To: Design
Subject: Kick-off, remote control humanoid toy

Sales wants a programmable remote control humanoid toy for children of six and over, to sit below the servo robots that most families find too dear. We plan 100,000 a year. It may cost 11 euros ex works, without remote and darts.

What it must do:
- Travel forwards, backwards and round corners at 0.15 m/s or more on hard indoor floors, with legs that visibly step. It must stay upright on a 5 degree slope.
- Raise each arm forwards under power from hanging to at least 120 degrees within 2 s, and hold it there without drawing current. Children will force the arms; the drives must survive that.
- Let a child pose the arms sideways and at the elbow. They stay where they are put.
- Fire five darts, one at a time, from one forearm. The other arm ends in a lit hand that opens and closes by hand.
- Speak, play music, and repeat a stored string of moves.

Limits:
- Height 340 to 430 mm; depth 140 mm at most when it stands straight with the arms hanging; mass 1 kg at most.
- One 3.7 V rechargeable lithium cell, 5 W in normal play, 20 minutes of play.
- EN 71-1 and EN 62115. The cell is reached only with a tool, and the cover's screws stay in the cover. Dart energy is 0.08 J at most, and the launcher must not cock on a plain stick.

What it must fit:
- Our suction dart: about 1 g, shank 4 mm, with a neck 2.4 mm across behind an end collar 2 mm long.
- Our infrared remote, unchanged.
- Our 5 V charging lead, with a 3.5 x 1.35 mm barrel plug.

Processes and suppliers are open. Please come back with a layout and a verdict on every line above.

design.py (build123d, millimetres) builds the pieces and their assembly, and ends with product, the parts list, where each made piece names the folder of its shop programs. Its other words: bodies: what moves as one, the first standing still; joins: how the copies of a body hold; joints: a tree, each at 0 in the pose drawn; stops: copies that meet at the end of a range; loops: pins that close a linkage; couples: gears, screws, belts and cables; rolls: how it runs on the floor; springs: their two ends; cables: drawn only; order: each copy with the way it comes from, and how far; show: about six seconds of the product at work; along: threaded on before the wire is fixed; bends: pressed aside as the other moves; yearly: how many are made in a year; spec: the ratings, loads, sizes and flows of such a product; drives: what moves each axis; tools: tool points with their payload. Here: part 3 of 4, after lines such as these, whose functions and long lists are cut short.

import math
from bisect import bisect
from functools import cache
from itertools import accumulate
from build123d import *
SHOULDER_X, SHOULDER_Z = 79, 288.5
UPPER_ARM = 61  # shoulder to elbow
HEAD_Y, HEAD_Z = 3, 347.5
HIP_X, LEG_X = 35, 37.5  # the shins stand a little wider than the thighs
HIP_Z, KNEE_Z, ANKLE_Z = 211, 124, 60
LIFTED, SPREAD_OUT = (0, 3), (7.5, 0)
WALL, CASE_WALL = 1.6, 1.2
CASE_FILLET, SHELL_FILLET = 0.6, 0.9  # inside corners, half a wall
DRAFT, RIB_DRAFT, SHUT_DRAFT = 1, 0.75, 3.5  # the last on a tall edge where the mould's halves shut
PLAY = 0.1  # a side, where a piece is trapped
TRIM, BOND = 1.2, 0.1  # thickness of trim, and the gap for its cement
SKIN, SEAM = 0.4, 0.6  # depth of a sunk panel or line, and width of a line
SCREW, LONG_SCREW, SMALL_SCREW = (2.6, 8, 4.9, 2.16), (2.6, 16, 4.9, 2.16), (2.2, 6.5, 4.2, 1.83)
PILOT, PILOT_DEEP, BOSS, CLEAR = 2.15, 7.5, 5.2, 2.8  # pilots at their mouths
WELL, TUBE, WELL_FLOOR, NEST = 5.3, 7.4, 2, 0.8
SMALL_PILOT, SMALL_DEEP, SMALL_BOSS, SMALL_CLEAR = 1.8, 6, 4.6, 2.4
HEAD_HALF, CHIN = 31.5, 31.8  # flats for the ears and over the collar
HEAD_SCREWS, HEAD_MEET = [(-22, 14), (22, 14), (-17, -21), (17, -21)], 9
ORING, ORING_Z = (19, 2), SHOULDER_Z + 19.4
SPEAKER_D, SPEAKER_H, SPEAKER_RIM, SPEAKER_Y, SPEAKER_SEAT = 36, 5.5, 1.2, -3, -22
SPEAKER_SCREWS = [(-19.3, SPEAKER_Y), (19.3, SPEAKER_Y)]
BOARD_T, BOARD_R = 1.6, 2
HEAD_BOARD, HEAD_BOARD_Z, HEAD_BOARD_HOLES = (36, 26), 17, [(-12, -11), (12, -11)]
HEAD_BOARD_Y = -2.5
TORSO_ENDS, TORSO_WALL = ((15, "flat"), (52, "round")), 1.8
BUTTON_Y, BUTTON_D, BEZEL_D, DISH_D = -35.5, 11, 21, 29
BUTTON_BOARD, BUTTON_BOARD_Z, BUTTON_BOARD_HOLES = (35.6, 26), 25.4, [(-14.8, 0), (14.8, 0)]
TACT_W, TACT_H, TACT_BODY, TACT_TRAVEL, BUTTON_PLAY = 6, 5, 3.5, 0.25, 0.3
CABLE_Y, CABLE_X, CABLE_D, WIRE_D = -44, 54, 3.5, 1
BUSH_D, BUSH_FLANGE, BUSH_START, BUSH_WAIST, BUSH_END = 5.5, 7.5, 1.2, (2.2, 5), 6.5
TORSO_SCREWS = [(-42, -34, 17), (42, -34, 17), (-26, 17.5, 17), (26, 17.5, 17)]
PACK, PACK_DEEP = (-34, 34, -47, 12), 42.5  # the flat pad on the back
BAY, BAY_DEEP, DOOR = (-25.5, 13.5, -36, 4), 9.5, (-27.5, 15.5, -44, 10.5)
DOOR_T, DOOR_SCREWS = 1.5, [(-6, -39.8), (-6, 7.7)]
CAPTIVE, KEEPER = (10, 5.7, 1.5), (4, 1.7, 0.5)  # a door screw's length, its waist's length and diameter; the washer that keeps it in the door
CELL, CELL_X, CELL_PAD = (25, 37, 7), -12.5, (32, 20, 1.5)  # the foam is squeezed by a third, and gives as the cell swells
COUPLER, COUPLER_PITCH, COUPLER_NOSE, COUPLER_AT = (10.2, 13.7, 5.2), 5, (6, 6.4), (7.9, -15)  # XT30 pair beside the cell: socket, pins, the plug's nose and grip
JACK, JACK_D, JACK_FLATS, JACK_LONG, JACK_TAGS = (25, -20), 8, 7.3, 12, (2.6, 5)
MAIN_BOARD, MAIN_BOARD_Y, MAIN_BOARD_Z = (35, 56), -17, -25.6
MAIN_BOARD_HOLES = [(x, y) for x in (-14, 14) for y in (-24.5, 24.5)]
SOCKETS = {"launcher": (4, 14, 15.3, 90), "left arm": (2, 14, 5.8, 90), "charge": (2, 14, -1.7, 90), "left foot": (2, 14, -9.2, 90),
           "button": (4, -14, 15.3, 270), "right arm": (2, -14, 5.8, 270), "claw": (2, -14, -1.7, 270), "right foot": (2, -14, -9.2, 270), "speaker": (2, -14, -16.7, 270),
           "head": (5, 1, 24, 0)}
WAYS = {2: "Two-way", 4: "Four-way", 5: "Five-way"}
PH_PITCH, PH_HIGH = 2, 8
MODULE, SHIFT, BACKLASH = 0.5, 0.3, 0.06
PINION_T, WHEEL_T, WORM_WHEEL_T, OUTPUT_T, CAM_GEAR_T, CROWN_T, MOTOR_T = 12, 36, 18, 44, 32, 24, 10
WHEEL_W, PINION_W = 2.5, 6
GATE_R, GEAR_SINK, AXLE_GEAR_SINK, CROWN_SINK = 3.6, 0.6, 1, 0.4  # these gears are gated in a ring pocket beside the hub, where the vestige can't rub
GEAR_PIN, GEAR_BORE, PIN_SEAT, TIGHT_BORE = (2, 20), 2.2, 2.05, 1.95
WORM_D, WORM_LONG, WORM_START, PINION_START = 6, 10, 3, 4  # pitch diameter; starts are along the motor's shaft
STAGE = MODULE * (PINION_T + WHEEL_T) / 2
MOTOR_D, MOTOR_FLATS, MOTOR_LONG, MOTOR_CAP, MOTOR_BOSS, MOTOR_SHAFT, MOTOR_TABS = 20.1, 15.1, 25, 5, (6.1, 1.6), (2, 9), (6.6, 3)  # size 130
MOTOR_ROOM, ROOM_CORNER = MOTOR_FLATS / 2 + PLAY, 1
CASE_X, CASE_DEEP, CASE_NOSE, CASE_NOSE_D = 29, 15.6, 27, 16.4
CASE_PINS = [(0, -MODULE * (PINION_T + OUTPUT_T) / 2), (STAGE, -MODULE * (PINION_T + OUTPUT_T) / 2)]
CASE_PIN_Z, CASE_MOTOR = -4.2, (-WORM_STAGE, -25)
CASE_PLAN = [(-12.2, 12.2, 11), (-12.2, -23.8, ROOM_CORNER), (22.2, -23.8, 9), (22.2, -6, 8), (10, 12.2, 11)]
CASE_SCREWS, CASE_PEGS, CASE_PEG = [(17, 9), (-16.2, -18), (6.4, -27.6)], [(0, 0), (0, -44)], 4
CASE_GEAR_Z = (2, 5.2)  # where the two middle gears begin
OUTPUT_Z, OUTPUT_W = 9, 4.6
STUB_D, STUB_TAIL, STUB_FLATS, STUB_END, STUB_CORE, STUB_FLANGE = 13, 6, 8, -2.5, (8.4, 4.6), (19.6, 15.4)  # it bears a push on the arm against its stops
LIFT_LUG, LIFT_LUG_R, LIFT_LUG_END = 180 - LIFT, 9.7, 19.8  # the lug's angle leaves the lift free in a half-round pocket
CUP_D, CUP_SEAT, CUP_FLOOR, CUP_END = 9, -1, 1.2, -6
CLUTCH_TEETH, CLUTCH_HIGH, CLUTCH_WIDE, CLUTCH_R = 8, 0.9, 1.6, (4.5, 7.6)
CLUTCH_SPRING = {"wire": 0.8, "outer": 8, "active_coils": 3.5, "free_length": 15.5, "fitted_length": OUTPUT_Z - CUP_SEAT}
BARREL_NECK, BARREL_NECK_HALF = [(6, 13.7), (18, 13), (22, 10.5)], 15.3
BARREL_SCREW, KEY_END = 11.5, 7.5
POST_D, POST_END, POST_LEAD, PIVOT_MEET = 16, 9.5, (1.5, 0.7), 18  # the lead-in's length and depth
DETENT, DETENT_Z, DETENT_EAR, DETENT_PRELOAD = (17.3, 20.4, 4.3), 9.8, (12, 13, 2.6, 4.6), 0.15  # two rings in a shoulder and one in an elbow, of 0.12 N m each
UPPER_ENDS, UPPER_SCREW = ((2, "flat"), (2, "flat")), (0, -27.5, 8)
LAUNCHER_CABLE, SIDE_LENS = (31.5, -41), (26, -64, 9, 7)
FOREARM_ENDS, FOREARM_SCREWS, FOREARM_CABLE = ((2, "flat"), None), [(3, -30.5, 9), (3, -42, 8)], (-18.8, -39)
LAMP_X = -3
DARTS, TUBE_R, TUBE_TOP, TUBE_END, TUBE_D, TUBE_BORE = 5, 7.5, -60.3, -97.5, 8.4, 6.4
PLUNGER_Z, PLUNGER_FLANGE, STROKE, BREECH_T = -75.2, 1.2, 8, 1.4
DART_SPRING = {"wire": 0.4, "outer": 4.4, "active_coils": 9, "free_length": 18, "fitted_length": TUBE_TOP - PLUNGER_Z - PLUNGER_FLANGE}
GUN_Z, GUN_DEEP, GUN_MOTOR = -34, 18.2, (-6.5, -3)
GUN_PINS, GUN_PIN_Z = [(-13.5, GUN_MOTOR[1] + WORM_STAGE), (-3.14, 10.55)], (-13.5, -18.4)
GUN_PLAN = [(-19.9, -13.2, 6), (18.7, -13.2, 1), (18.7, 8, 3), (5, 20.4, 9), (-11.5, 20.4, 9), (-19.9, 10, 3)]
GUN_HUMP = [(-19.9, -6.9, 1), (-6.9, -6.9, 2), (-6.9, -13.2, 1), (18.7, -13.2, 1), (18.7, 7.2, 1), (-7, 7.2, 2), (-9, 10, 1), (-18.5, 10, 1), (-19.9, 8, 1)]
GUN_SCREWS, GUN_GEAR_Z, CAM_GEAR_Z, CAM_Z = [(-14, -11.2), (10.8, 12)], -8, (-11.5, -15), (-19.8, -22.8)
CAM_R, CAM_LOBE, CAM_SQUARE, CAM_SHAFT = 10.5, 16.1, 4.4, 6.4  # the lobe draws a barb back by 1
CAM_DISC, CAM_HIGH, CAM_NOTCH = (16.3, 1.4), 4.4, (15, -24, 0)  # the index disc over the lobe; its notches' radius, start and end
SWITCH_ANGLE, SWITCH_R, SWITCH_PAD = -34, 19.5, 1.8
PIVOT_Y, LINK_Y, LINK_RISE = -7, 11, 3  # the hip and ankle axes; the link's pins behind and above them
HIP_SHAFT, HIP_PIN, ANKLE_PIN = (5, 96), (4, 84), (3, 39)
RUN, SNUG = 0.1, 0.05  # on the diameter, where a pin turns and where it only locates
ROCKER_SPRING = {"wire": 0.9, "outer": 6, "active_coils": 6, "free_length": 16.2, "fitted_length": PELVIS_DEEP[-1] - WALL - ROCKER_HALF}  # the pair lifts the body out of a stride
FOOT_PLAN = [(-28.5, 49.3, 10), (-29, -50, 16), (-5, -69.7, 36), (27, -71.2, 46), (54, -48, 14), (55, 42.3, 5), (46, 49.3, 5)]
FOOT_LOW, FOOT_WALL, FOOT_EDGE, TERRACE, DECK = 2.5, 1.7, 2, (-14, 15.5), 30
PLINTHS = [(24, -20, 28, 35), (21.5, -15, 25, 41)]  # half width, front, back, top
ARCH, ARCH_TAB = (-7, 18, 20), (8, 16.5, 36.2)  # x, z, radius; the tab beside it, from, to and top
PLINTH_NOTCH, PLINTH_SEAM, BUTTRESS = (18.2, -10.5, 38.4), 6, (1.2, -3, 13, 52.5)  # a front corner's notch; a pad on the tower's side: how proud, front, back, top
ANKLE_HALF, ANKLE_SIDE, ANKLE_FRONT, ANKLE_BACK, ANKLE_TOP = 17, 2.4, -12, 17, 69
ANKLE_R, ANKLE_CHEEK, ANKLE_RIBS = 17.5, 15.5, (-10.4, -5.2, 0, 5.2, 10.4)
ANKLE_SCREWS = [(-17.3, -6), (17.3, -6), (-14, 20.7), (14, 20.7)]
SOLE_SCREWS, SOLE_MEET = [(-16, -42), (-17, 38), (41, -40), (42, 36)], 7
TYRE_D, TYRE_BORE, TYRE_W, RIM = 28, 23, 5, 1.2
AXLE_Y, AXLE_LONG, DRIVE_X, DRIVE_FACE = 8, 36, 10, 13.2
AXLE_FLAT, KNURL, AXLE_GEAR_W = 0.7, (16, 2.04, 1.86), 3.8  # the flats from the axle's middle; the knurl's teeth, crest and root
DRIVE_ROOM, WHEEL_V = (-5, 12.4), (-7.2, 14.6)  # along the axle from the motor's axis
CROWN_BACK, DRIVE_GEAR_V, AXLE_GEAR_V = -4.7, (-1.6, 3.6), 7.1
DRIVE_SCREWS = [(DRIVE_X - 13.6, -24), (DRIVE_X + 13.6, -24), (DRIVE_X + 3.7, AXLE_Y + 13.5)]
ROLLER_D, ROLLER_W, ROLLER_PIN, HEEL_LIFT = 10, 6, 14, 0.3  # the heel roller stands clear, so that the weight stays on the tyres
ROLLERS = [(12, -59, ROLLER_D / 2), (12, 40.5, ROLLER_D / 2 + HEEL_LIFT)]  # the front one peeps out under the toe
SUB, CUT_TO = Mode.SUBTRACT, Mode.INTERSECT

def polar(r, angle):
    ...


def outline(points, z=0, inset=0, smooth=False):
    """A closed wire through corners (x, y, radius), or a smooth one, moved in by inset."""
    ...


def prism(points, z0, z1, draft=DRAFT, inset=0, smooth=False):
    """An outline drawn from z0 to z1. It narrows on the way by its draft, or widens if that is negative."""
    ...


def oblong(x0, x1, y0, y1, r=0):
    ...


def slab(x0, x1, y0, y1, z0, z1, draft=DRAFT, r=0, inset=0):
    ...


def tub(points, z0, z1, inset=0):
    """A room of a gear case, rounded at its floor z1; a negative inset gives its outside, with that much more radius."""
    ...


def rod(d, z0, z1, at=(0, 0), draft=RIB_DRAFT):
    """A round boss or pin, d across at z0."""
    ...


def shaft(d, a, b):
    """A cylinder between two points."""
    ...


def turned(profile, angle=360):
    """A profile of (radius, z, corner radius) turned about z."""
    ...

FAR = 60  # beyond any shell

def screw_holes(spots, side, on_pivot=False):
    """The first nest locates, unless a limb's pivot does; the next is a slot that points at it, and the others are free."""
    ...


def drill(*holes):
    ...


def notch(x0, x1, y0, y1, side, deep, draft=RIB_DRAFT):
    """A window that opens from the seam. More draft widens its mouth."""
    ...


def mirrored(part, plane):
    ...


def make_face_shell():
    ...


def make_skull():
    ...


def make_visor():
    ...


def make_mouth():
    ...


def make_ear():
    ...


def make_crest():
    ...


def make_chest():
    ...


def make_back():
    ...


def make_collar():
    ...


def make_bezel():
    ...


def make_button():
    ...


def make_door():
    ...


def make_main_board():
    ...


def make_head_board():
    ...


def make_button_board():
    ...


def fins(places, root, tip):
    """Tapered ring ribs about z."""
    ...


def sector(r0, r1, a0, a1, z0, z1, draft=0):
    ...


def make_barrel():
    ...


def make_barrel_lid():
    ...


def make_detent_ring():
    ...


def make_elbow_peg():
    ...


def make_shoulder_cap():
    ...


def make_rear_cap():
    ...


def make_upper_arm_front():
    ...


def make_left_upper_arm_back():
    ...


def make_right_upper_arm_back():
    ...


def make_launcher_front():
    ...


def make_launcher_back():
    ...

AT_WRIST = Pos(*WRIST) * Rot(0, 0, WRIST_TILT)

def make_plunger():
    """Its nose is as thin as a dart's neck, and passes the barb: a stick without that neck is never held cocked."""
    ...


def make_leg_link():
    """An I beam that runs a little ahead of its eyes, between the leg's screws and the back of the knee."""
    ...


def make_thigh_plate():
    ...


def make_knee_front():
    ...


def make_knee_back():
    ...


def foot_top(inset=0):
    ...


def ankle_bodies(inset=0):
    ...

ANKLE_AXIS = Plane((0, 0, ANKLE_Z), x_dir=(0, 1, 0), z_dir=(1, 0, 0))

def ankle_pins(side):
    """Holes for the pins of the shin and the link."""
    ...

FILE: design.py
@cache
def ankle_block():
    x, z, r = ARCH
    w, front, _, top = PLINTHS[0]
    instep = Pos(0, 0, BOND) * foot_top()
    with BuildPart() as ankle:
        add(ankle_bodies())
        drill(Plane.YZ * prism([(PLINTHS[1][1] + 0.3, top), (front - 1, top - 0.2), (front - 1, top + 1), (PLINTHS[1][1] + 0.3, top + 1)], -FAR, FAR, 0))  # the step falls away in front
        for less, tip in ((0, front - 1.5), (3, front - 2.5)):  # the arch over the instep
            add((Plane((x, 0, z), z_dir=(0, -1, 0)) * rod(2 * (r - less), 13.6, -tip, draft=2) & slab(0.6 - w, FAR, tip + 0.1, 0, z, FAR, 2)) - instep)
        add(slab(*ARCH_TAB[:2], front - 1, PLINTHS[1][1] + 1.5, DECK, ARCH_TAB[2], 2) - instep)
        drill(slab(-FAR, FAR, PLINTH_SEAM, PLINTH_SEAM + SEAM, 10, top + 1, -0.5) - slab(-w, w, -FAR, FAR, top, 9, -2, 0, 0.8 + SKIN) - slab(-w + 1.5, w - 1.5, -FAR, FAR, 0, FAR, 0))
        rooms = ankle_bodies(WALL)
        drill(rooms[0].fuse(*rooms[1:]))
        drill(instep & (slab(-FAR, FAR, -FAR, FAR, 0, DECK + BOND, 0) + slab(-FAR, FAR, -FAR, front + 3, DECK, 40, 2)))  # the skirt drops into the dome's pocket
        add([rod(BOSS, DECK, PLINTHS[1][3] - 1, at, -RIB_DRAFT) for at in ANKLE_SCREWS])
        drill([rod(PILOT, DECK - 1, DECK + PILOT_DEEP, at) for at in ANKLE_SCREWS])
    return ankle.part


@cache
def left_ankle():
    cheeks = [Pos(0, 0, s * (ANKLE_HALF - 2.4)) * turned([(8, -1), (ANKLE_CHEEK, -0.7), (ANKLE_CHEEK, 0.7), (8, 1)]) for s in (-1, 1)]
    ahead = slab(-FAR, FAR, -FAR, ANKLE_FRONT + 1.2, 42, ANKLE_TOP - 0.5, 1)
    with BuildPart() as ankle:
        add(ankle_block())
        add([ANKLE_AXIS * f & ahead for f in fins(ANKLE_RIBS, 10.4, ANKLE_R) + cheeks])
        drill(ankle_pins(1), ankle_pins(-1))
    return ankle.part


def make_left_ankle():
    return left_ankle()


def make_right_ankle():
    return mirrored(left_ankle(), Plane.YZ)


AXLE_Z = TYRE_D / 2
DRIVE_MOTOR_Y = AXLE_Y - STAGE - DRIVE_FACE


def drive_rooms(z, deep, inset=0):
    """The foot's gear room and motor room, from the split at the axle to z; deep is the motor's."""
    start = AXLE_Z + 0.5 * (inset == 0) * math.copysign(1, AXLE_Z - z)
    return [tub(oblong(DRIVE_X + DRIVE_ROOM[0], DRIVE_X + DRIVE_ROOM[1], DRIVE_MOTOR_Y + CASE_WALL, AXLE_Y + 10, ROOM_CORNER), start, z, inset),
            tub(oblong(DRIVE_X - MOTOR_D / 2 - PLAY, DRIVE_X + MOTOR_D / 2 + PLAY, DRIVE_MOTOR_Y - MOTOR_LONG - 2 * PLAY, DRIVE_MOTOR_Y + PLAY, ROOM_CORNER), start, deep, inset)]


def drive_seats():
    along = lambda d, y, a, b: shaft(d, (DRIVE_X + a, y, AXLE_Z), (DRIVE_X + b, y, AXLE_Z))
    rear = DRIVE_MOTOR_Y - MOTOR_LONG
    return [along(GEAR_PIN[0] + RUN, AXLE_Y, -10, 20), along(PIN_SEAT, AXLE_Y - STAGE, DRIVE_ROOM[0] - 1.4, DRIVE_ROOM[1] + 1.4),
            shaft(MOTOR_BOSS[0] + PLAY, (DRIVE_X, DRIVE_MOTOR_Y - 1, AXLE_Z), (DRIVE_X, DRIVE_MOTOR_Y + 3, AXLE_Z)), slab(DRIVE_X - 8, DRIVE_X + 8, rear - 3, rear + 1, AXLE_Z - 3.2, AXLE_Z + 3.2, 0)]


def journals(z0, z1):
    """Ribs that lengthen the axle's seats, and keep its gears in their tracks."""
    ends = (DRIVE_ROOM[0] - 0.5, DRIVE_GEAR_V[0] - 0.2), (AXLE_GEAR_V + AXLE_GEAR_W + 0.3, DRIVE_ROOM[1] + 0.5)
    return [slab(DRIVE_X + a, DRIVE_X + b, AXLE_Y - 1.4, AXLE_Y + 1.4, z0, z1, -0.6) for a, b in ends]


def pin_pads(z):
    return [slab(DRIVE_X + v - 0.9, DRIVE_X + v + 0.9, AXLE_Y - STAGE - 4.2, AXLE_Y - STAGE + 2, AXLE_Z, z, -RIB_DRAFT if z < AXLE_Z else RIB_DRAFT) for v in (DRIVE_ROOM[0] - 1.05, DRIVE_ROOM[1] + 1.05)]


@cache
def left_sole():
    top = FOOT_LOW + WALL
    wheels = [slab(*sorted((DRIVE_X + v, DRIVE_X + v + s * (TYRE_W + 1.9))), AXLE_Y - 11, AXLE_Y + 11, 0, top + 1, 0, 1) for v, s in ((WHEEL_V[0] + 0.1, -1), (WHEEL_V[1] - 0.1, 1))]
    with BuildPart() as sole:
        add(prism(FOOT_PLAN, FOOT_LOW, top, 2, WALL + 0.3))
        add([slab(r.min.X, r.max.X, r.min.Y, r.max.Y, AXLE_Z, top - 0.5, -RIB_DRAFT) for r in (room.bounding_box() for room in drive_rooms(top, top, -CASE_WALL))])
        add(pin_pads(top - 0.5) + [rod(SMALL_BOSS + 0.8, AXLE_Z, top - 0.5, at, -RIB_DRAFT) for at in DRIVE_SCREWS] + [rod(TUBE + 0.4, SOLE_MEET + NEST, top - 0.5, at, -2) for at in SOLE_SCREWS])
        add([slab(x - 8.2, x + 8.2, y - 2.6, y + 2.6, z + 1.6, top - 0.5, -DRAFT, 1) for x, y, z in ROLLERS])
        drill(drive_rooms(top, AXLE_Z - MOTOR_ROOM), wheels, [rod(SMALL_PILOT, AXLE_Z + 1, AXLE_Z - 9, at) for at in DRIVE_SCREWS], screw_holes([(*at, SOLE_MEET) for at in SOLE_SCREWS], -1))
        add(journals(AXLE_Z, top - 0.5))
        drill(drive_seats(), slab(DRIVE_X - 8.5, DRIVE_X + 8.5, DRIVE_MOTOR_Y - MOTOR_LONG + 2, DRIVE_MOTOR_Y - 2, top, AXLE_Z, -DRAFT, 1))
        for x, y, z in ROLLERS:
            r, w = GEAR_PIN[0] / 2 + 0.05, ROLLER_PIN / 2 + PLAY
            drill(slab(x - ROLLER_W / 2 - 0.3, x + ROLLER_W / 2 + 0.3, y - ROLLER_D / 2 - 0.6, y + ROLLER_D / 2 + 0.6, 0, 10, -RIB_DRAFT),
                  Plane.YZ * prism([(y - r, z - r + 0.05, r - 0.1), (y + r, z - r + 0.05, r - 0.1), (y + r + 0.1, 10), (y - r - 0.1, 10)], x - w, x + w, 0))
    return sole.part


def make_left_sole():
    return left_sole()


def make_right_sole():
    return mirrored(left_sole(), Plane.YZ)


@cache
def left_drive_cover():
    high = AXLE_Z + 10
    with BuildPart() as cover:
        add(drive_rooms(high + CASE_WALL, AXLE_Z + MOTOR_ROOM + CASE_WALL, -CASE_WALL) + pin_pads(AXLE_Z + 2.4) + [rod(SMALL_BOSS + 1.8, AXLE_Z, AXLE_Z + WALL, at) for at in DRIVE_SCREWS])
        drill(drive_rooms(high, AXLE_Z + MOTOR_ROOM), [rod(SMALL_CLEAR, AXLE_Z - 1, AXLE_Z + 3, at, 0) for at in DRIVE_SCREWS])
        add(journals(AXLE_Z, high + 0.5))
        drill(drive_seats())
    return cover.part


def make_left_drive_cover():
    return left_drive_cover()


def make_right_drive_cover():
    return mirrored(left_drive_cover(), Plane.YZ)


def axle_key(z0, z1):
    """What fills a bore over the axle's flat."""
    return slab(AXLE_FLAT, 1.3, -0.9, 0.9, z0, z1, 0)


def make_wheel():
    """z points away from the gear case."""
    r, wide = TYRE_BORE / 2, TYRE_W + RIM
    with BuildPart() as wheel:
        add(turned([(TIGHT_BORE / 2, -0.3), (TIGHT_BORE / 2 + 0.3, -0.6), (2.4, -0.6), (2.6, 0.3), (r + 1.2, 0.3), (r + 1.2, RIM), (r, RIM), (r - 0.05, wide - 0.3), (r - 0.35, wide), (r - 1.4, wide), (r - 1.5, 1.9),
                    (2.6, 1.9), (2.5, wide), (TIGHT_BORE / 2, wide)]))
        add(axle_key(0, wide))
    return wheel.part


def make_tyre():
    with BuildPart() as tyre:
        add(turned([(TYRE_BORE / 2 - 0.3, 0), (TYRE_D / 2, 0, 1), (TYRE_D / 2, TYRE_W, 1), (TYRE_BORE / 2 - 0.3, TYRE_W)]))  # stretched over the rim
    return tyre.part


def make_roller():
    r, w = ROLLER_D / 2, ROLLER_W / 2
    with BuildPart() as roller:
        add(turned([(GEAR_BORE / 2, -w), (r - 0.4, -w, 0.8), (r, 0), (r - 0.4, w, 0.8), (GEAR_BORE / 2, w)]))
    return roller.part


# ---------------------------------------------------------------- Gears


def gear(teeth, z0, z1, shift=0, backlash=BACKLASH):
    """Involute spur teeth, one of them on +x."""
    alpha, r = math.radians(20), MODULE * teeth / 2
    base, root, tip = r * math.cos(alpha), r - MODULE * (1.25 - shift), r + MODULE * (1 + shift)
    involute = lambda a: math.tan(a) - a
    wide = lambda at: math.degrees((math.pi / 2 + 2 * shift * math.tan(alpha) - backlash / MODULE) / teeth + involute(alpha) - involute(math.acos(min(base / at, 1))))
    flank = [(at, wide(at)) for at in (root, (max(root, base) + tip) / 2, tip)]
    flanks = [[Vector(*polar(at, 360 * k / teeth + s * a), z0) for at, a in flank[::-s]] for k in range(teeth) for s in (-1, 1)]
    edges = [e for this, after in zip(flanks, flanks[1:] + flanks[:1]) for e in (Edge.make_three_point_arc(*this), Edge.make_line(this[-1], after[0]))]
    return Solid.extrude(Face(Wire(edges)), (0, 0, z1 - z0))


def bore(d=GEAR_BORE):
    return rod(d, -FAR, FAR, draft=0)


def long_bore(end):
    """Drafted, and closest at the pinion's end."""
    return rod(GEAR_BORE - 0.1, end + 0.1, -2, draft=-0.55)


def make_gear():
    with BuildPart() as part:
        add([gear(WHEEL_T, 0, WHEEL_W, -SHIFT), gear(PINION_T, WHEEL_W, WHEEL_W + PINION_W, SHIFT)])
        drill(long_bore(WHEEL_W + PINION_W), rod(14.4, -1, GEAR_SINK, draft=10) - rod(5, -1, 1, draft=-10))
    return part.part


def wheel_and_pinion(hub, end):
    with BuildPart() as part:
        add([gear(WORM_WHEEL_T, -1.5, 1.5, 0, 2 * BACKLASH), gear(PINION_T, hub, end, SHIFT)])
        if hub > 1.5:
            add(rod(7.4, hub, 1.5, draft=-1.5))
        drill(long_bore(end))
    return part.part


def make_worm_wheel():
    return wheel_and_pinion(1.5, CASE_GEAR_Z[1] - 0.2)


def make_long_worm_wheel():
    return wheel_and_pinion(-GUN_GEAR_Z - 0.6, -GUN_GEAR_Z + WHEEL_W + 0.5)


def clutch_teeth(grow=0):
    """Ridges that point to -z from the clutch face."""
    w, face = CLUTCH_WIDE / 2 + grow, OUTPUT_Z + OUTPUT_W
    ridge = Plane.YZ * prism([(-w, face), (-w, face + 0.5), (w, face + 0.5), (w, face), (0, face - CLUTCH_HIGH * 2 * w / CLUTCH_WIDE)], CLUTCH_R[0] - 3 * grow, CLUTCH_R[1] + 3 * grow, 0)
    return [Rot(0, 0, 360 * k / CLUTCH_TEETH) * ridge for k in range(CLUTCH_TEETH)]


def make_clutch_gear():
    with BuildPart() as part:
        add(gear(OUTPUT_T, OUTPUT_Z, OUTPUT_Z + OUTPUT_W, -SHIFT))
        drill(bore(STUB_TAIL + 0.2), clutch_teeth(0.05), rod(18, OUTPUT_Z - 1, OUTPUT_Z + 1.4, draft=10) - rod(9, OUTPUT_Z - 1, OUTPUT_Z + 2, draft=-10))
    return part.part


def stub_pin():
    screw = SHOULDER_X - BARREL_SCREW - CASE_X
    return shaft(CLEAR, (0, -FAR, screw), (0, 6, screw))


@cache
def stub_body():
    face, (flange, back), neck_end = OUTPUT_Z + OUTPUT_W, STUB_FLANGE, SHOULDER_X - BARREL_NECK[-1][0] - CASE_X
    end = SHOULDER_X - KEY_END - CASE_X
    with BuildPart() as stub:
        add(turned([(0, STUB_END), (STUB_TAIL / 2 - 0.15, STUB_END), (STUB_TAIL / 2, face), (flange / 2, face), (flange / 2, back), (STUB_D / 2 + 0.2, back), (STUB_D / 2 - 0.05, end, 0.4), (0, end)]))
        add([*clutch_teeth(), sector(STUB_D / 2 - 0.2, LIFT_LUG_R, 180 - LIFT_LUG, 180, back - 0.5, LIFT_LUG_END, DRAFT)])
        drill([slab(-9, 9, *sorted((s * STUB_FLATS / 2, s * 9)), neck_end - 0.5, end + 1, -0.5) for s in (-1, 1)])
        x, y = (size / 2 for size in STUB_CORE)
        drill(slab(-x, x, -y, y, end + 1, back + 1, 0.55, 1.5), rod(PILOT, STUB_END - 1, face - 1, draft=0.6))
    return stub.part


def make_left_stub():
    with BuildPart() as stub:
        add(stub_body())
        drill(stub_pin())
    return stub.part


def make_right_stub():
    return mirrored(make_left_stub(), Plane.YZ)


def make_spring_cup():
    """Holds the clutch spring on the stub's tail, and runs in the lid as the stub's second bearing."""
    r, socket, floor = CUP_D / 2, STUB_TAIL / 2 - 0.1, STUB_END - CUP_FLOOR
    with BuildPart() as cup:
        add(turned([(socket + 0.03, CUP_SEAT), (r, CUP_SEAT), (r - 0.06, CUP_END, 0.5), (WELL / 2 + 0.04, CUP_END), (WELL / 2, floor), (CLEAR / 2, floor), (CLEAR / 2, STUB_END), (socket, STUB_END)]))
    return cup.part


def make_cam_gear():
    top, low = CAM_GEAR_Z
    with BuildPart() as part:
        add(gear(CAM_GEAR_T, low, top, -SHIFT))
        add([rod(CAM_SHAFT, low, CAM_Z[0], draft=0), slab(-CAM_SQUARE / 2, CAM_SQUARE / 2, -CAM_SQUARE / 2, CAM_SQUARE / 2, *CAM_Z, 0)])
        drill(rod(2.4, top + 1, CAM_Z[1] + 1.2))
    return part.part


def make_crown_gear():
    """z = 0 is the plane of the motor's axis."""
    r, pitch = MODULE * CROWN_T / 2, -MODULE * MOTOR_T / 2
    root, tip = pitch - 1.5 * MODULE, pitch + 0.7 * MODULE
    tooth = Plane.YZ * prism([(-0.5, root - 0.1), (0.5, root - 0.1), (0.12, tip), (-0.12, tip)], r - 0.2, r + 1.1, 0)
    with BuildPart() as part:
        add([rod(2 * r + 2.6, CROWN_BACK, root, draft=0), gear(PINION_T, root, DRIVE_GEAR_V[1] - 0.2, SHIFT)])
        with PolarLocations(0, CROWN_T):
            add(tooth)
        drill(bore(GEAR_PIN[0] + RUN), Pos(0, 0, CROWN_BACK) * (rod(2 * GATE_R + 3, -1, CROWN_SINK, draft=10) - rod(2 * GATE_R - 2.2, -1, 1, draft=-10)))
    return part.part


def make_motor_pinion():
    with BuildPart() as part:
        add(gear(MOTOR_T, 0, 5, 0.1, 2 * BACKLASH))
        drill(bore(TIGHT_BORE))
    return part.part


def make_axle_gear():
    with BuildPart() as part:
        add([gear(WHEEL_T, 0, 3.2, -SHIFT), rod(5, 0, AXLE_GEAR_W)])
        drill(bore(TIGHT_BORE), rod(14.4, -1, AXLE_GEAR_SINK, draft=10) - rod(5, -1, 2, draft=-10), rod(TIGHT_BORE + 2.6, -1, 0.3, draft=45) & rod(4, -1, 1, draft=0))
    return part.part


# ---------------------------------------------------------------- Gear cases


def case_rooms(side, inset=0):
    """The shoulder's gear room and motor room; a negative inset gives their outside."""
    start, (x, y), r = -side * 0.5 * (inset == 0), CASE_MOTOR, MOTOR_D / 2 + PLAY
    return [tub(CASE_PLAN, start, side * ((CASE_DEEP if side > 0 else MOTOR_ROOM) - inset), inset),
            tub(oblong(x - r, x + r, y - MOTOR_LONG - 2 * PLAY, y + PLAY, ROOM_CORNER), start, side * (MOTOR_ROOM - inset), inset)]


def case_seats(side):
    x, y = CASE_MOTOR
    return [shaft(MOTOR_BOSS[0] + PLAY, (x, y - 1, 0), (x, y + 3, 0)), notch(x - 8, x + 8, y - MOTOR_LONG - 3, y - MOTOR_LONG + 1, side, 3.2)]


def make_shoulder_case():
    ends = [z + WHEEL_W + PINION_W + 0.2 for z in CASE_GEAR_Z[::-1]]
    nose, wall = CASE_NOSE_D / 2, LIFT_LUG_R + 1.7
    with BuildPart() as case:
        add(case_rooms(1, -CASE_WALL) + [rod(SMALL_BOSS + 1.8, 0, SMALL_DEEP + 1, at) for at in CASE_SCREWS])
        add(turned([(0, CASE_DEEP + 0.5), (nose + 1.5, CASE_DEEP + 0.5), (nose + 1.4, 21.5), (nose, 21.5), (nose - 0.05, CASE_NOSE - 0.3), (nose - 0.35, CASE_NOSE), (0, CASE_NOSE)]))
        add(Rot(0, 0, -25) * turned([(nose, CASE_DEEP + 0.5), (wall, CASE_DEEP + 0.5), (wall - 0.1, 20.3), (wall - 1.1, 21.45), (nose, 21.45)], 230))  # round the lug's pocket
        drill(case_rooms(1), sector(3, LIFT_LUG_R + 0.3, -0.2, 180.2, CASE_DEEP - 0.5, LIFT_LUG_END + 0.4, DRAFT))  # the pocket's ends stop the lift
        add([rod(4.4, z, CASE_DEEP + 0.5, at, -RIB_DRAFT) for at, z in zip(CASE_PINS, ends)])
        drill(case_seats(1), rod(STUB_D + 0.65, CASE_DEEP - 1, CASE_NOSE + 1, draft=0.55), [rod(PIN_SEAT, 0, CASE_PIN_Z + GEAR_PIN[1] + PLAY, at, 0) for at in CASE_PINS],
              [rod(SMALL_PILOT, -1, SMALL_DEEP, at) for at in CASE_SCREWS])
    return case.part


def make_shoulder_lid():
    with BuildPart() as lid:
        add(case_rooms(-1, -CASE_WALL) + [rod(SMALL_BOSS + 1.8, 0, -WALL, at) for at in CASE_SCREWS] + [rod(CASE_PEG, -MOTOR_ROOM - 0.5, -MOTOR_ROOM - CASE_WALL - 2.2, at, 0) for at in CASE_PEGS])
        add(slab(CASE_PLAN[1][0] + 1, CASE_MOTOR[0] + MOTOR_D / 2 - 1, CASE_MOTOR[1] - 2, CASE_PLAN[1][1] + 2, -1, -MOTOR_ROOM - CASE_WALL))  # the floor runs flat from room to room
        drill(case_rooms(-1))
        add([rod(4.2, z - 0.2, -MOTOR_ROOM - 0.5, at, -RIB_DRAFT) for at, z in zip(CASE_PINS, (-1.5, CASE_GEAR_Z[0]))])
        add(rod(CUP_D + 2.6, STUB_END + 0.3, -MOTOR_ROOM - 0.5, draft=-RIB_DRAFT) - rod(CUP_D + 0.25, STUB_END + 1, -MOTOR_ROOM - 1, draft=0.55))
        drill(case_seats(-1), [rod(PIN_SEAT, 3, CASE_PIN_Z, at, 0) for at in CASE_PINS], [rod(SMALL_CLEAR, 1, -3, at, 0) for at in CASE_SCREWS])
    return lid.part


def gun_seats(side):
    x, y = GUN_MOTOR
    return [shaft(MOTOR_BOSS[0] + PLAY, (x - 3, y, 0), (x + 1, y, 0)), notch(x + MOTOR_LONG - 1, x + MOTOR_LONG + 3, y - 8, y + 8, side, 3.2)]


def make_launcher_case():
    (x, y), floor = GUN_MOTOR, -GUN_DEEP - 0.5
    cradle = [slab(12, 13.2, y - 10.5, y + 8, -MOTOR_ROOM, floor, -RIB_DRAFT), slab(x - CASE_WALL, x - PLAY, y - 10.5, y - 3.4, 0, floor, -RIB_DRAFT),
              slab(x - 0.5, 12.5, y - 7.3, y - 6.1, -MOTOR_ROOM, floor, -RIB_DRAFT)]
    ends = GUN_GEAR_Z - WHEEL_W - 0.7, GUN_GEAR_Z - WHEEL_W - PINION_W - 0.2
    bosses = [*(rod(4.4, z, floor, at, -RIB_DRAFT) for at, z in zip(GUN_PINS, ends)), *(rod(SMALL_BOSS + 0.8, 0, floor, at, -RIB_DRAFT) for at in GUN_SCREWS)]
    bearing = rod(CAM_SHAFT + 2.8, CAM_GEAR_Z[1] - 0.2, floor, draft=-RIB_DRAFT)  # the cam gear's
    room = prism(GUN_PLAN, 0.5, -GUN_DEEP, RIB_DRAFT).cut(*cradle, *bosses, bearing).solid()
    with BuildPart() as case:
        add(tub(GUN_PLAN, 0, -GUN_DEEP - CASE_WALL, -CASE_WALL))
        drill(room.fillet(CASE_FILLET, room.edges().group_by(Axis.Z, tol_digits=2)[0]))
        drill(gun_seats(-1)[1], rod(CAM_SHAFT + 0.2, CAM_GEAR_Z[1], -GUN_DEEP - 2, draft=0), [rod(PIN_SEAT, 0, z, at, 0) for at, z in zip(GUN_PINS, GUN_PIN_Z)],
              [rod(SMALL_PILOT, 1, -SMALL_DEEP, at) for at in GUN_SCREWS], [rod(3, -GUN_DEEP - 2, -SMALL_DEEP - WALL, at, DRAFT) for at in GUN_SCREWS])
    return case.part


def make_launcher_lid():
    (x, y), top = GUN_MOTOR, MOTOR_ROOM + 0.5
    with BuildPart() as lid:
        add([slab(-FAR, FAR, -FAR, FAR, 0, WALL), tub(GUN_HUMP, 0.5, MOTOR_ROOM + CASE_WALL, 0.05 - CASE_WALL)])
        fillet(lid.faces().filter_by_position(Axis.Z, WALL - PLAY, WALL + PLAY).sort_by(SortBy.AREA)[-1].inner_wires()[0].edges(), CASE_FILLET)
        add(prism(GUN_PLAN, 0, top + CASE_WALL, RIB_DRAFT, -CASE_WALL), mode=CUT_TO)
        drill(tub(GUN_HUMP, -0.5, MOTOR_ROOM) - slab(x - CASE_WALL, x - PLAY, y - 10.5, y + 10.6, 0, top, -RIB_DRAFT))
        add([rod(4.2, 1.7, top, GUN_PINS[0], -RIB_DRAFT), rod(4.4, 1, GUN_GEAR_Z + 0.2, GUN_PINS[1]), rod(5.4, 1, 3, GUN_PINS[1])])
        drill(gun_seats(1), [rod(PIN_SEAT, -10, z + GEAR_PIN[1] + PLAY, at, 0) for at, z in zip(GUN_PINS, GUN_PIN_Z)], [rod(SMALL_CLEAR, -1, 3, at, 0) for at in GUN_SCREWS])
    return lid.part


# ---------------------------------------------------------------- Springs and bought parts

UP = Align.CENTER, Align.CENTER, Align.MIN
DOWN = Align.CENTER, Align.CENTER, Align.MAX


def sleeve(outer, inner, long):
    with BuildPart() as part:
        Cylinder(outer / 2, long, align=UP)
        Cylinder(inner / 2, long, align=UP, mode=SUB)
    return part.part


def coil(spring):
    return sleeve(spring["outer"], spring["outer"] - 2 * spring["wire"], spring["fitted_length"])


def make_clutch_spring():
    return coil(CLUTCH_SPRING)


def make_rocker_spring():
    return coil(ROCKER_SPRING)


def make_dart_spring():
    return coil(DART_SPRING)


def make_screw(size):
    d, long, head, high = size
    with BuildPart() as screw:
        add(turned([(0, -long), (0.1 * d, -long), (d / 2, 0.8 * d - long), (d / 2, 0), (head / 2, 0), (head / 2, 0.58 * high), (head / 3, high), (0, high)]))
        with Locations((0, 0, high)):
            for turn in (0, 90):
                Box(0.55 * head, 0.12 * head, 0.5 * high, (0, 0, turn), DOWN, mode=SUB)
    return screw.part


def make_door_screw():
    (d, _, *head), (long, waist, thin) = SMALL_SCREW, CAPTIVE
    with BuildPart() as screw:
        add(make_screw((d, long, *head)))
        drill(turned([(thin / 2, 0), (d, 0), (d, -waist), (thin / 2, -waist)]))
    return screw.part


def make_keeper():
    return sleeve(*KEEPER)


def make_pin(d, long):
    with BuildPart() as pin:
        Cylinder(d / 2, long, align=UP)
        chamfer(pin.edges().filter_by(GeomType.CIRCLE), d / 10)
    return pin.part


def make_axle():
    """Round in its journals and under the idler, with a flat under each wheel and a straight knurl under the gear."""
    start, (teeth, *across) = (sum(WHEEL_V) - AXLE_LONG) / 2, KNURL
    z = AXLE_GEAR_V - start + 0.2, AXLE_GEAR_V - start + AXLE_GEAR_W - 0.2
    with BuildPart() as axle:
        add(make_pin(GEAR_PIN[0], AXLE_LONG))
        drill(axle_key(0, WHEEL_V[0] - start), axle_key(WHEEL_V[1] - start, AXLE_LONG), rod(3, *z, draft=0))
        add(prism([polar(across[k % 2] / 2, 180 * k / teeth) for k in range(2 * teeth)], *z, 0))
    return axle.part


def make_oring(bore_d, cord):
    with BuildPart() as ring:
        Torus((bore_d + cord) / 2, cord / 2)
    return ring.part


def make_motor():
    with BuildPart() as motor:
        for less, top, long in ((0, 0, MOTOR_LONG - MOTOR_CAP), (1, MOTOR_CAP - MOTOR_LONG, MOTOR_CAP)):
            with BuildSketch(Plane.XY.offset(top)):
                Circle((MOTOR_D - less) / 2)
                Rectangle(MOTOR_D + 1, MOTOR_FLATS - less, mode=CUT_TO)
            extrude(amount=-long)
        fillet(motor.faces().sort_by(Axis.Z)[-1].edges(), 0.9)
        Cylinder(MOTOR_BOSS[0] / 2, MOTOR_BOSS[1], align=UP)
        Cylinder(MOTOR_SHAFT[0] / 2 + 0.02, 5.2, mode=SUB)
        with Locations((0, 0, -MOTOR_LONG)):
            Cylinder(MOTOR_BOSS[0] / 2, 1.5, align=DOWN)
            with GridLocations(2 * MOTOR_TABS[0], 0, 2, 1):
                Box(0.4, 2, MOTOR_TABS[1], align=DOWN)
    return motor.part


def make_capacitor():
    """It lies behind the motor, with a lead to each tag."""
    z, reach = -MOTOR_LONG - 2.5, MOTOR_TABS[0] - 0.2
    with BuildPart() as part:
        with Locations((0, 0, z)):
            Box(4, 3, 1.8)
        fillet(part.edges().filter_by(Axis.Z), 0.7)
        add(shaft(0.5, (-reach, 0, z), (reach, 0, z)))
    return part.part


def make_motor_shaft():
    with BuildPart() as part:
        with Locations((0, 0, MOTOR_SHAFT[1])):
            Cylinder(MOTOR_SHAFT[0] / 2, MOTOR_SHAFT[1] + 2.5, align=DOWN)
        chamfer(part.edges().group_by(Axis.Z)[-1], 0.2)
    return part.part


def make_worm():
    """Single start, right hand; a gap of the thread crosses +x at z = 0."""
    lead, r, slope = math.pi * MODULE, WORM_D / 2, math.tan(math.radians(20))
    gap = [(at, s * (lead / 4 + 0.03 + (at - r) * slope)) for at, s in ((r - 1.3 * MODULE, -1), (r + 1.1 * MODULE, -1), (r + 1.1 * MODULE, 1), (r - 1.3 * MODULE, 1))]
    groove = Solid.sweep(Plane.XZ * Face(outline(gap)), Edge.make_helix(lead, lead, r), is_frenet=True)
    with BuildPart() as worm:
        add(rod(WORM_D + 2 * MODULE, 0, WORM_LONG, draft=0))
        for k in range(-1, math.ceil(WORM_LONG / lead) + 1):
            add(Pos(0, 0, k * lead) * groove, mode=SUB, clean=False)
        drill(bore(TIGHT_BORE))
    return worm.part


def make_speaker():
    r = SPEAKER_D / 2
    with BuildPart() as speaker:
        add(turned([(0, -1.2), (5.7, -2.2), (r - 2.4, -0.7), (r - 2.4, 0), (r, 0), (r, -SPEAKER_RIM), (r - 2.7, -SPEAKER_RIM), (14.5, -3.5), (8, -3.5), (8, -SPEAKER_H, 0.5), (0, -SPEAKER_H)]))
        with Locations((0, -11.2, -3.5)):
            Box(6, 5, 0.6, align=DOWN)  # solder pads
    return speaker.part


def make_cell():
    with BuildPart() as cell:
        Box(*CELL, align=UP)
        fillet(cell.edges().filter_by(Axis.Y), 2)
    return cell.part


def make_cell_pad():
    with BuildPart() as pad:
        Box(*CELL_PAD, align=UP)
    return pad.part


def make_cell_socket():
    """Its mouth is at y = 0."""
    w, long, high = COUPLER
    with BuildPart() as socket:
        Box(w, long, high, align=(Align.CENTER, Align.MIN, Align.CENTER))
        Box(w - 1.4, 2 * COUPLER_NOSE[0], high - 1.4, mode=SUB)
    return socket.part


def make_cell_plug():
    (w, _, high), (nose, grip) = COUPLER, COUPLER_NOSE
    with BuildPart() as plug:
        Box(w, grip, high, align=(Align.CENTER, Align.MAX, Align.CENTER))
        Box(w - 1.5, nose, high - 1.5, align=(Align.CENTER, Align.MIN, Align.CENTER))
    return plug.part


def make_jack():
    """Takes a 3.5 x 1.35 barrel plug; the flange lies on z = 0."""
    with BuildPart() as jack:
        add(turned([(0, -JACK_LONG), (JACK_D / 2, -JACK_LONG), (JACK_D / 2, 0), (5.1, 0), (5.1, 1.5), (1.95, 1.5), (1.95, -7.5), (0.65, -7.5), (0.65, 0.5), (0, 0.5)]))
        drill([slab(*sorted((s * JACK_FLATS / 2, s * JACK_D)), -JACK_D, JACK_D, -JACK_LONG, 0, 0) for s in (-1, 1)])
        with Locations((0, 0, -JACK_LONG)), GridLocations(JACK_TAGS[0], 0, 3, 1):
            Box(0.3, 1.6, JACK_TAGS[1], align=DOWN)
    return jack.part


def make_jack_nut():
    with BuildPart() as nut:
        with BuildSketch():
            RegularPolygon(5, 6, major_radius=False)
            Circle(JACK_D / 2, mode=SUB)
        extrude(amount=2)
    return nut.part

def make_bush():
    """Moulded on the cable's end; origin at the face of its boss."""
    with BuildPart() as bush:
        add(turned([(CABLE_D / 2, -BUSH_START), (BUSH_FLANGE / 2, -BUSH_START), (BUSH_FLANGE / 2, -BUSH_END), (CABLE_D / 2, -BUSH_END)]))
        drill(turned([(r, -z) for r, z in ((BUSH_D / 2, BUSH_WAIST[0]), (BUSH_FLANGE, BUSH_WAIST[0]), (BUSH_FLANGE, BUSH_WAIST[1]), (BUSH_D / 2, BUSH_WAIST[1]))]))
    return bush.part


def make_lamp():
    with BuildPart() as lamp:
        add(turned([(0, 0), (1.9, 0), (1.9, 1), (1.5, 1), (1.5, 5.16, 1.4), (0, 5.16)]))
        Box(3, 0.5, 4, align=DOWN)
    return lamp.part


def make_tact_switch():
    with BuildPart() as switch:
        Box(TACT_W, TACT_W, TACT_BODY, align=UP)
        with Locations((0, 0, TACT_BODY)):
            Cylinder(1.85, 2.6, mode=SUB)
    return switch.part


def make_tact_key():
    with BuildPart() as key:
        add(rod(3.5, TACT_BODY - 0.8, TACT_H, draft=0))
    return key.part


def switch_leaf():
    """The cam's disc lifts its nose by 0.8 between two notches."""
    t, (knee, nose) = 0.1, ((x - SWITCH_R, y) for x, y in (polar(CAM_DISC[0] + 0.6, 17), polar(CAM_DISC[0] - 0.85, 23)))
    inner = [(0.8, -1.8), (-2.35, -1.8), knee, nose]
    return prism([*inner, *((x + a * t, y + b * t) for (x, y), (a, b) in zip(inner[::-1], ((0.5, 0.9), (0.9, 0.6), (0.9, 1), (0, 1))))], 2, 3.1, 0)


def make_cam_switch():
    with BuildPart() as switch:
        Box(4, 4.6, 3.4, align=UP)
        Cylinder(0.77, 3.4, align=UP, mode=SUB)
        with Locations((2, -1.2, 1.7), (2, 1.2, 1.7)):
            Box(2, 0.3, 1.2)  # tags
        add(switch_leaf(), mode=SUB)
    return switch.part


def make_switch_leaf():
    with BuildPart() as leaf:
        add(switch_leaf())
    return leaf.part


def make_socket(ways):
    with BuildPart() as socket:
        Box(PH_PITCH * ways + 1.9, 4.5, 6, align=UP)
        with Locations((0, 0, 1.5)):
            Box(PH_PITCH * ways + 0.9, 3.5, 6, align=UP, mode=SUB)
            with Locations((0, -2, 0)):
                Box(PH_PITCH * ways - 2.2, 1, 6, align=UP, mode=SUB)  # keyway
    return socket.part


def make_plug(ways):
    with BuildPart() as plug:
        with Locations((0, 0, 1.5)):
            Box(PH_PITCH * ways + 0.8, 3.4, PH_HIGH - 1.5, align=UP)
            with Locations((0, -1.9, 0)):
                Box(PH_PITCH * ways - 2.4, 0.7, 4.5, align=UP)
    return plug.part


# ---------------------------------------------------------------- Places. Lists run left (+x), then right

SIDES = (1, -1)
FRONT, OVER = Rot(90, 0, 0), Rot(180, 0, 0)


def facing(origin, x, z):
    return Plane(origin, x_dir=x, z_dir=z).location


def mesh(toward, turn, teeth, other):
    """How far a gear is turned to mesh with one that is turned by turn; it lies in the direction toward from that one."""
    return toward + 180 + 180 / other - (turn - toward) * teeth / other


def worm_on(motor, wheel_at, wheel_turn):
    return motor * Pos(0, 0, WORM_START) * Rot(0, 0, WORM_WHEEL_T * wheel_turn - 360 * (wheel_at - WORM_START) / (math.pi * MODULE))


def from_behind(frame, spots):
    return [frame * Pos(x, y, z - WELL_FLOOR) * OVER for x, y, z in spots]


HEAD_AT, TORSO_AT, PELVIS_AT = (Pos(0, y, z) * FRONT for y, z in ((HEAD_Y, HEAD_Z), (0, SHOULDER_Z), (PIVOT_Y, HIP_Z)))
HEAD_BOARD_AT, MAIN_BOARD_AT = HEAD_AT * Pos(0, HEAD_BOARD_Y, HEAD_BOARD_Z), TORSO_AT * Pos(0, MAIN_BOARD_Y, MAIN_BOARD_Z)
SPEAKER_AT, JACK_AT = HEAD_AT * Pos(0, SPEAKER_Y, SPEAKER_SEAT) * Rot(0, 180, 0), TORSO_AT * Pos(*JACK, -PACK_DEEP) * OVER
BUTTON_AT = TORSO_AT * Pos(0, BUTTON_Y)
TACT_AT = BUTTON_AT * Pos(0, 0, BUTTON_BOARD_Z + BOARD_T)
CELL_Z = BAY_DEEP - PACK_DEEP - CELL[2]
CELL_AT, COUPLER_ON = TORSO_AT * Pos(CELL_X, BAY[2] + CELL[1] / 2 + 0.4, CELL_Z), TORSO_AT * Pos(*COUPLER_AT, CELL_Z + COUPLER[2] / 2) * Rot(0, 0, 180)
SOCKET_AT = {name: MAIN_BOARD_AT * Pos(x, y, BOARD_T) * Rot(0, 0, turn) for name, (_, x, y, turn) in SOCKETS.items()}

LIFTS = [Pos(s * SHOULDER_X, 0, SHOULDER_Z) * Rot(-lift, 0, 0) * FRONT for s, lift in zip(SIDES, LIFTED)]
SHOULDERS = [at * Rot(0, 0, s * spread) for s, at, spread in zip(SIDES, LIFTS, SPREAD_OUT)]
ELBOWS = [at * Pos(0, -UPPER_ARM) for at in SHOULDERS]
BARRELS = [*(at * facing((0, 0, 0), (-s, 0, 0), (0, 1, 0)) for s, at in zip(SIDES, LIFTS)), *(at * facing((0, 0, 0), (0, 1, 0), (s, 0, 0)) for s, at in zip(SIDES, ELBOWS))]
DETENTS = [at * Rot(0, 0, turn) * end * Pos(0, 0, DETENT_Z) for at, turn, end in zip(LIFTS + ELBOWS + LIFTS, (0, 180, 270, 270, 0, 180), [Pos()] * 4 + [OVER] * 2)]
CLAW_AT = ELBOWS[1] * AT_WRIST
LAMP_AT = CLAW_AT * Pos(LAMP_X, 0, 0) * FRONT * Pos(0, 0, -2.55)
BUSHES = [frame * facing((x, y, 0), (0, 1, 0), (x, 0, 0)) for frame, (x, y) in
          ((TORSO_AT, (CABLE_X, CABLE_Y)), (TORSO_AT, (-CABLE_X, CABLE_Y)), (ELBOWS[0], LAUNCHER_CABLE), (ELBOWS[1], FOREARM_CABLE))]

CASES = [facing((s * CASE_X, 0, SHOULDER_Z), (0, s, 0), (s, 0, 0)) for s in SIDES]
STUB_TURNS = [-s * lift for s, lift in zip(SIDES, LIFTED)]
LAST_TURNS = [mesh(270, turn, OUTPUT_T, PINION_T) for turn in STUB_TURNS]
MIDDLE_TURNS = [mesh(0, turn, WHEEL_T, PINION_T) for turn in LAST_TURNS]
FIRST_TURNS = [mesh(180, turn, WHEEL_T, PINION_T) for turn in MIDDLE_TURNS]
STUBS, LAST_GEARS, MIDDLE_GEARS, WORM_WHEELS = ([case * Pos(*at, z) * Rot(0, 0, turn) for case, turn in zip(CASES, turns)] for at, z, turns in (
    ((0, 0), 0, STUB_TURNS), (CASE_PINS[0], CASE_GEAR_Z[1], LAST_TURNS), (CASE_PINS[1], CASE_GEAR_Z[0], MIDDLE_TURNS), (CASE_PINS[0], 0, FIRST_TURNS)))

GUN_AT = ELBOWS[0] * Rot(-90, 0, 0)
GUN_CASE = GUN_AT * Pos(0, 0, GUN_Z)
SWITCH_AT = GUN_AT * Rot(0, 0, SWITCH_ANGLE) * Pos(SWITCH_R, 0, TUBE_TOP + BREECH_T + SWITCH_PAD)
GUN_TURN = mesh(math.degrees(math.atan2(*GUN_PINS[1][::-1])), 0, CAM_GEAR_T, PINION_T)
GUN_WORM_TURN = mesh(math.degrees(math.atan2(GUN_PINS[0][1] - GUN_PINS[1][1], GUN_PINS[0][0] - GUN_PINS[1][0])), GUN_TURN, WHEEL_T, PINION_T)
GUN_WORM_WHEEL = GUN_CASE * Pos(*GUN_PINS[0]) * Rot(0, 0, GUN_WORM_TURN) * OVER
GUN_GEAR = GUN_CASE * Pos(*GUN_PINS[1], GUN_GEAR_Z) * Rot(0, 0, GUN_TURN) * OVER

THIGHS, LEGS = ([facing((s * x, 0, HIP_Z), (0, 1, 0), (1, 0, 0)) for s in SIDES] for x in (HIP_X, LEG_X))
HIPS = [PELVIS_AT * Pos(s * HIP_X, 0) for s in SIDES]
FEET = [Pos(s * LEG_X, 0, 0) for s in SIDES]
AXLES, CROWNS = ([facing((s * (LEG_X + DRIVE_X), y, AXLE_Z), (0, 1, 0), (s, 0, 0)) for s in SIDES] for y in (AXLE_Y, AXLE_Y - STAGE))
IDLER_TURN = mesh(0, 0, PINION_T, WHEEL_T)
BACK_TURN = mesh(180, IDLER_TURN, PINION_T, WHEEL_T)
IDLERS = [axle * Pos(0, 0, DRIVE_GEAR_V[0]) * Rot(0, 0, IDLER_TURN) for axle in AXLES]
BACK_GEARS = [crown * Pos(0, 0, DRIVE_GEAR_V[1]) * Rot(0, 0, BACK_TURN) for crown in CROWNS]
SHAFTS = [axle * Rot(0, 0, mesh(0, BACK_TURN, PINION_T, WHEEL_T)) for axle in AXLES]
WHEELS = [axle * Pos(0, 0, v) * turn for axle in SHAFTS for v, turn in zip(WHEEL_V, (OVER, Pos()))]
ROLLERS_AT = [facing((s * (LEG_X + x), y, z), (0, 1, 0), (1, 0, 0)) for s in SIDES for x, y, z in ROLLERS]

# Shoulders, launcher, feet
MOTORS = [*(case * Pos(*CASE_MOTOR) * Rot(-90, 0, 0) for case in CASES), GUN_CASE * facing((*GUN_MOTOR, 0), (0, 1, 0), (-1, 0, 0)),
          *(facing((s * (LEG_X + DRIVE_X), DRIVE_MOTOR_Y, AXLE_Z), (s, 0, 0), (0, 1, 0)) for s in SIDES)]
WORMS = [*(worm_on(motor, CASE_PINS[0][1] - CASE_MOTOR[1], turn - 180) for motor, turn in zip(MOTORS, FIRST_TURNS)), worm_on(MOTORS[2], GUN_MOTOR[0] - GUN_PINS[0][0], GUN_WORM_TURN - 270)]


def on_feet(spots, z):
    return [Pos(s * (LEG_X + x), y, z) for s in SIDES for x, y in spots]


def from_inside(legs, spots):
    return [leg * Pos(x, y, s * (z - WELL_FLOOR)) * Rot(90 + 90 * s, 0, 0) for s, leg in zip(SIDES, legs) for x, y, z in spots]


if __name__ == "__main__":
    screw, long_screw, small_screw, door_screw = make_screw(SCREW), make_screw(LONG_SCREW), make_screw(SMALL_SCREW), make_door_screw()
    gear_pin, ankle_pin, axle, roller_pin = make_pin(*GEAR_PIN), make_pin(*ANKLE_PIN), make_axle(), make_pin(GEAR_PIN[0], ROLLER_PIN)
    ear, bush, motor, motor_shaft, worm, motor_pinion = make_ear(), make_bush(), make_motor(), make_motor_shaft(), make_worm(), make_motor_pinion()
    shoulder_case, shoulder_lid, worm_wheel, double_gear = make_shoulder_case(), make_shoulder_lid(), make_worm_wheel(), make_gear()
    clutch_gear, clutch_spring, spring_cup, capacitor = make_clutch_gear(), make_clutch_spring(), make_spring_cup(), make_capacitor()
    barrel, barrel_lid, detent_ring, elbow_peg, rear_cap = make_barrel(), make_barrel_lid(), make_detent_ring(), make_elbow_peg(), make_rear_cap()
    upper_arm_front, shoulder_cap, plunger, dart_spring = make_upper_arm_front(), make_shoulder_cap(), make_plunger(), make_dart_spring()
    leg_link, rocker_spring, keeper = make_leg_link(), make_rocker_spring(), make_keeper()
    thigh_plate, knee_front, knee_back = make_thigh_plate(), make_knee_front(), make_knee_back()
    crown_gear, axle_gear, wheel, tyre, roller = make_crown_gear(), make_axle_gear(), make_wheel(), make_tyre(), make_roller()
    sockets, plugs = ({ways: make(ways) for ways in WAYS} for make in (make_socket, make_plug))
    assembly = Compound(children=[
        TORSO_AT * make_back(),  # Back-1
        TORSO_AT * make_chest(),  # Chest-1
        TORSO_AT * make_collar(),  # Collar-1
        *[at * screw for at in from_behind(TORSO_AT, TORSO_SCREWS)],  # Torso screw
        BUTTON_AT * make_bezel(),  # Bezel-1
        BUTTON_AT * make_button(),  # Button-1
        BUTTON_AT * Pos(0, 0, BUTTON_BOARD_Z) * make_button_board(),  # Button board-1
        TACT_AT * make_tact_switch(),  # Power switch-1
        TACT_AT * make_tact_key(),  # Power switch key-1
        *[BUTTON_AT * Pos(*at, BUTTON_BOARD_Z) * OVER * small_screw for at in BUTTON_BOARD_HOLES],  # Button board screw
        MAIN_BOARD_AT * make_main_board(),  # Main board-1
        *[MAIN_BOARD_AT * Pos(*at, BOARD_T) * small_screw for at in MAIN_BOARD_HOLES],  # Main board screw
        *[at * sockets[2] for name, at in SOCKET_AT.items() if SOCKETS[name][0] == 2],  # Two-way socket
        *[at * sockets[4] for name, at in SOCKET_AT.items() if SOCKETS[name][0] == 4],  # Four-way socket
        *[at * sockets[5] for name, at in SOCKET_AT.items() if SOCKETS[name][0] == 5],  # Five-way socket
        *[at * plugs[2] for name, at in SOCKET_AT.items() if SOCKETS[name][0] == 2],  # Two-way plug
        *[at * plugs[4] for name, at in SOCKET_AT.items() if SOCKETS[name][0] == 4],  # Four-way plug
        *[at * plugs[5] for name, at in SOCKET_AT.items() if SOCKETS[name][0] == 5],  # Five-way plug
        CELL_AT * make_cell(),  # Cell-1
        COUPLER_ON * make_cell_plug(),  # Cell plug-1
        COUPLER_ON * make_cell_socket(),  # Cell socket-1
        TORSO_AT * Pos(DOOR_SCREWS[0][0], COUPLER_AT[1] - 3, DOOR_T - PACK_DEEP) * make_cell_pad(),  # Cell pad-1
        TORSO_AT * Pos(0, 0, DOOR_T - PACK_DEEP) * make_door(),  # Battery door-1
        *[TORSO_AT * Pos(*at, -PACK_DEEP) * OVER * door_screw for at in DOOR_SCREWS],  # Door screw
        *[TORSO_AT * Pos(*at, DOOR_T - PACK_DEEP) * keeper for at in DOOR_SCREWS],  # Retaining washer
        JACK_AT * make_jack(),  # Charging socket-1
        TORSO_AT * Pos(*JACK, TORSO_WALL - PACK_DEEP) * make_jack_nut(),  # Socket nut-1
        *[at * bush for at in BUSHES],  # Cable bush

        HEAD_AT * make_face_shell(),  # Face-1
        HEAD_AT * make_skull(),  # Skull-1
        *[at * screw for at in from_behind(HEAD_AT, [(x, y, HEAD_MEET) for x, y in HEAD_SCREWS])],  # Head screw
        Pos(0, HEAD_Y, HEAD_Z) * make_crest(),  # Crest-1
        HEAD_AT * make_visor(),  # Visor-1
        HEAD_AT * make_mouth(),  # Mouth lens-1
        *[facing((s * HEAD_HALF, HEAD_Y, HEAD_Z), (0, s, 0), (s, 0, 0)) * ear for s in SIDES],  # Ear
        HEAD_BOARD_AT * make_head_board(),  # Head board-1
        *[HEAD_AT * Pos(*at, HEAD_BOARD_Z) * OVER * small_screw for at in HEAD_BOARD_HOLES],  # Head board screw
        SPEAKER_AT * make_speaker(),  # Speaker-1
        *[HEAD_AT * Pos(*at, SPEAKER_SEAT + SPEAKER_RIM) * small_screw for at in SPEAKER_SCREWS],  # Speaker screw
        Pos(0, HEAD_Y, ORING_Z) * make_oring(*ORING),  # Neck O-ring-1

        *[at * motor for at in MOTORS],  # Motor
        *[at * motor_shaft for at in MOTORS],  # Motor shaft
        *[at * capacitor for at in MOTORS],  # Motor capacitor
        *[at * worm for at in WORMS],  # Worm
        *[at * shoulder_case for at in CASES],  # Shoulder case
        *[at * shoulder_lid for at in CASES],  # Shoulder lid
        *[case * Pos(*at, -WALL) * OVER * small_screw for case in CASES for at in CASE_SCREWS],  # Shoulder case screw
        *[case * Pos(*at, CASE_PIN_Z) * gear_pin for case in CASES for at in CASE_PINS],  # Shoulder gear pin
        *[at * worm_wheel for at in WORM_WHEELS],  # Worm wheel
        *[at * double_gear for at in (*MIDDLE_GEARS, *LAST_GEARS, GUN_GEAR, *IDLERS, *BACK_GEARS)],  # Double gear
        *[at * clutch_gear for at in STUBS],  # Clutch gear
        STUBS[0] * make_left_stub(),  # Left shoulder stub-1
        STUBS[1] * make_right_stub(),  # Right shoulder stub-1
        *[at * Pos(0, 0, CUP_SEAT) * clutch_spring for at in CASES],  # Clutch spring
        *[at * spring_cup for at in CASES],  # Spring cup
        *[at * Pos(0, 0, STUB_END - CUP_FLOOR) * OVER * screw for at in CASES],  # Clutch screw

        *[at * barrel for at in BARRELS],  # Barrel
        *[at * barrel_lid for at in BARRELS],  # Barrel lid
        *[from_behind(at, [(BARREL_SCREW, 0, -STUB_FLATS / 2)])[0] * long_screw for at in BARRELS],  # Barrel screw
        *[at * detent_ring for at in DETENTS],  # Detent ring
        *[from_behind(at, [(0, 0, PIVOT_MEET)])[0] * screw for at in SHOULDERS + ELBOWS],  # Pivot screw
        *[at * rear_cap for at in SHOULDERS],  # Rear cap
        *[at * elbow_peg for at in BARRELS[2:]],  # Elbow peg
        *[at * upper_arm_front for at in SHOULDERS],  # Upper arm front
        SHOULDERS[0] * make_left_upper_arm_back(),  # Left upper arm back-1
        SHOULDERS[1] * make_right_upper_arm_back(),  # Right upper arm back-1
        *[from_behind(at, [UPPER_SCREW])[0] * screw for at in SHOULDERS],  # Upper arm screw
        *[at * shoulder_cap for at in SHOULDERS],  # Shoulder cap

        ELBOWS[0] * make_launcher_front(),  # Launcher front-1
        ELBOWS[0] * make_launcher_back(),  # Launcher back-1
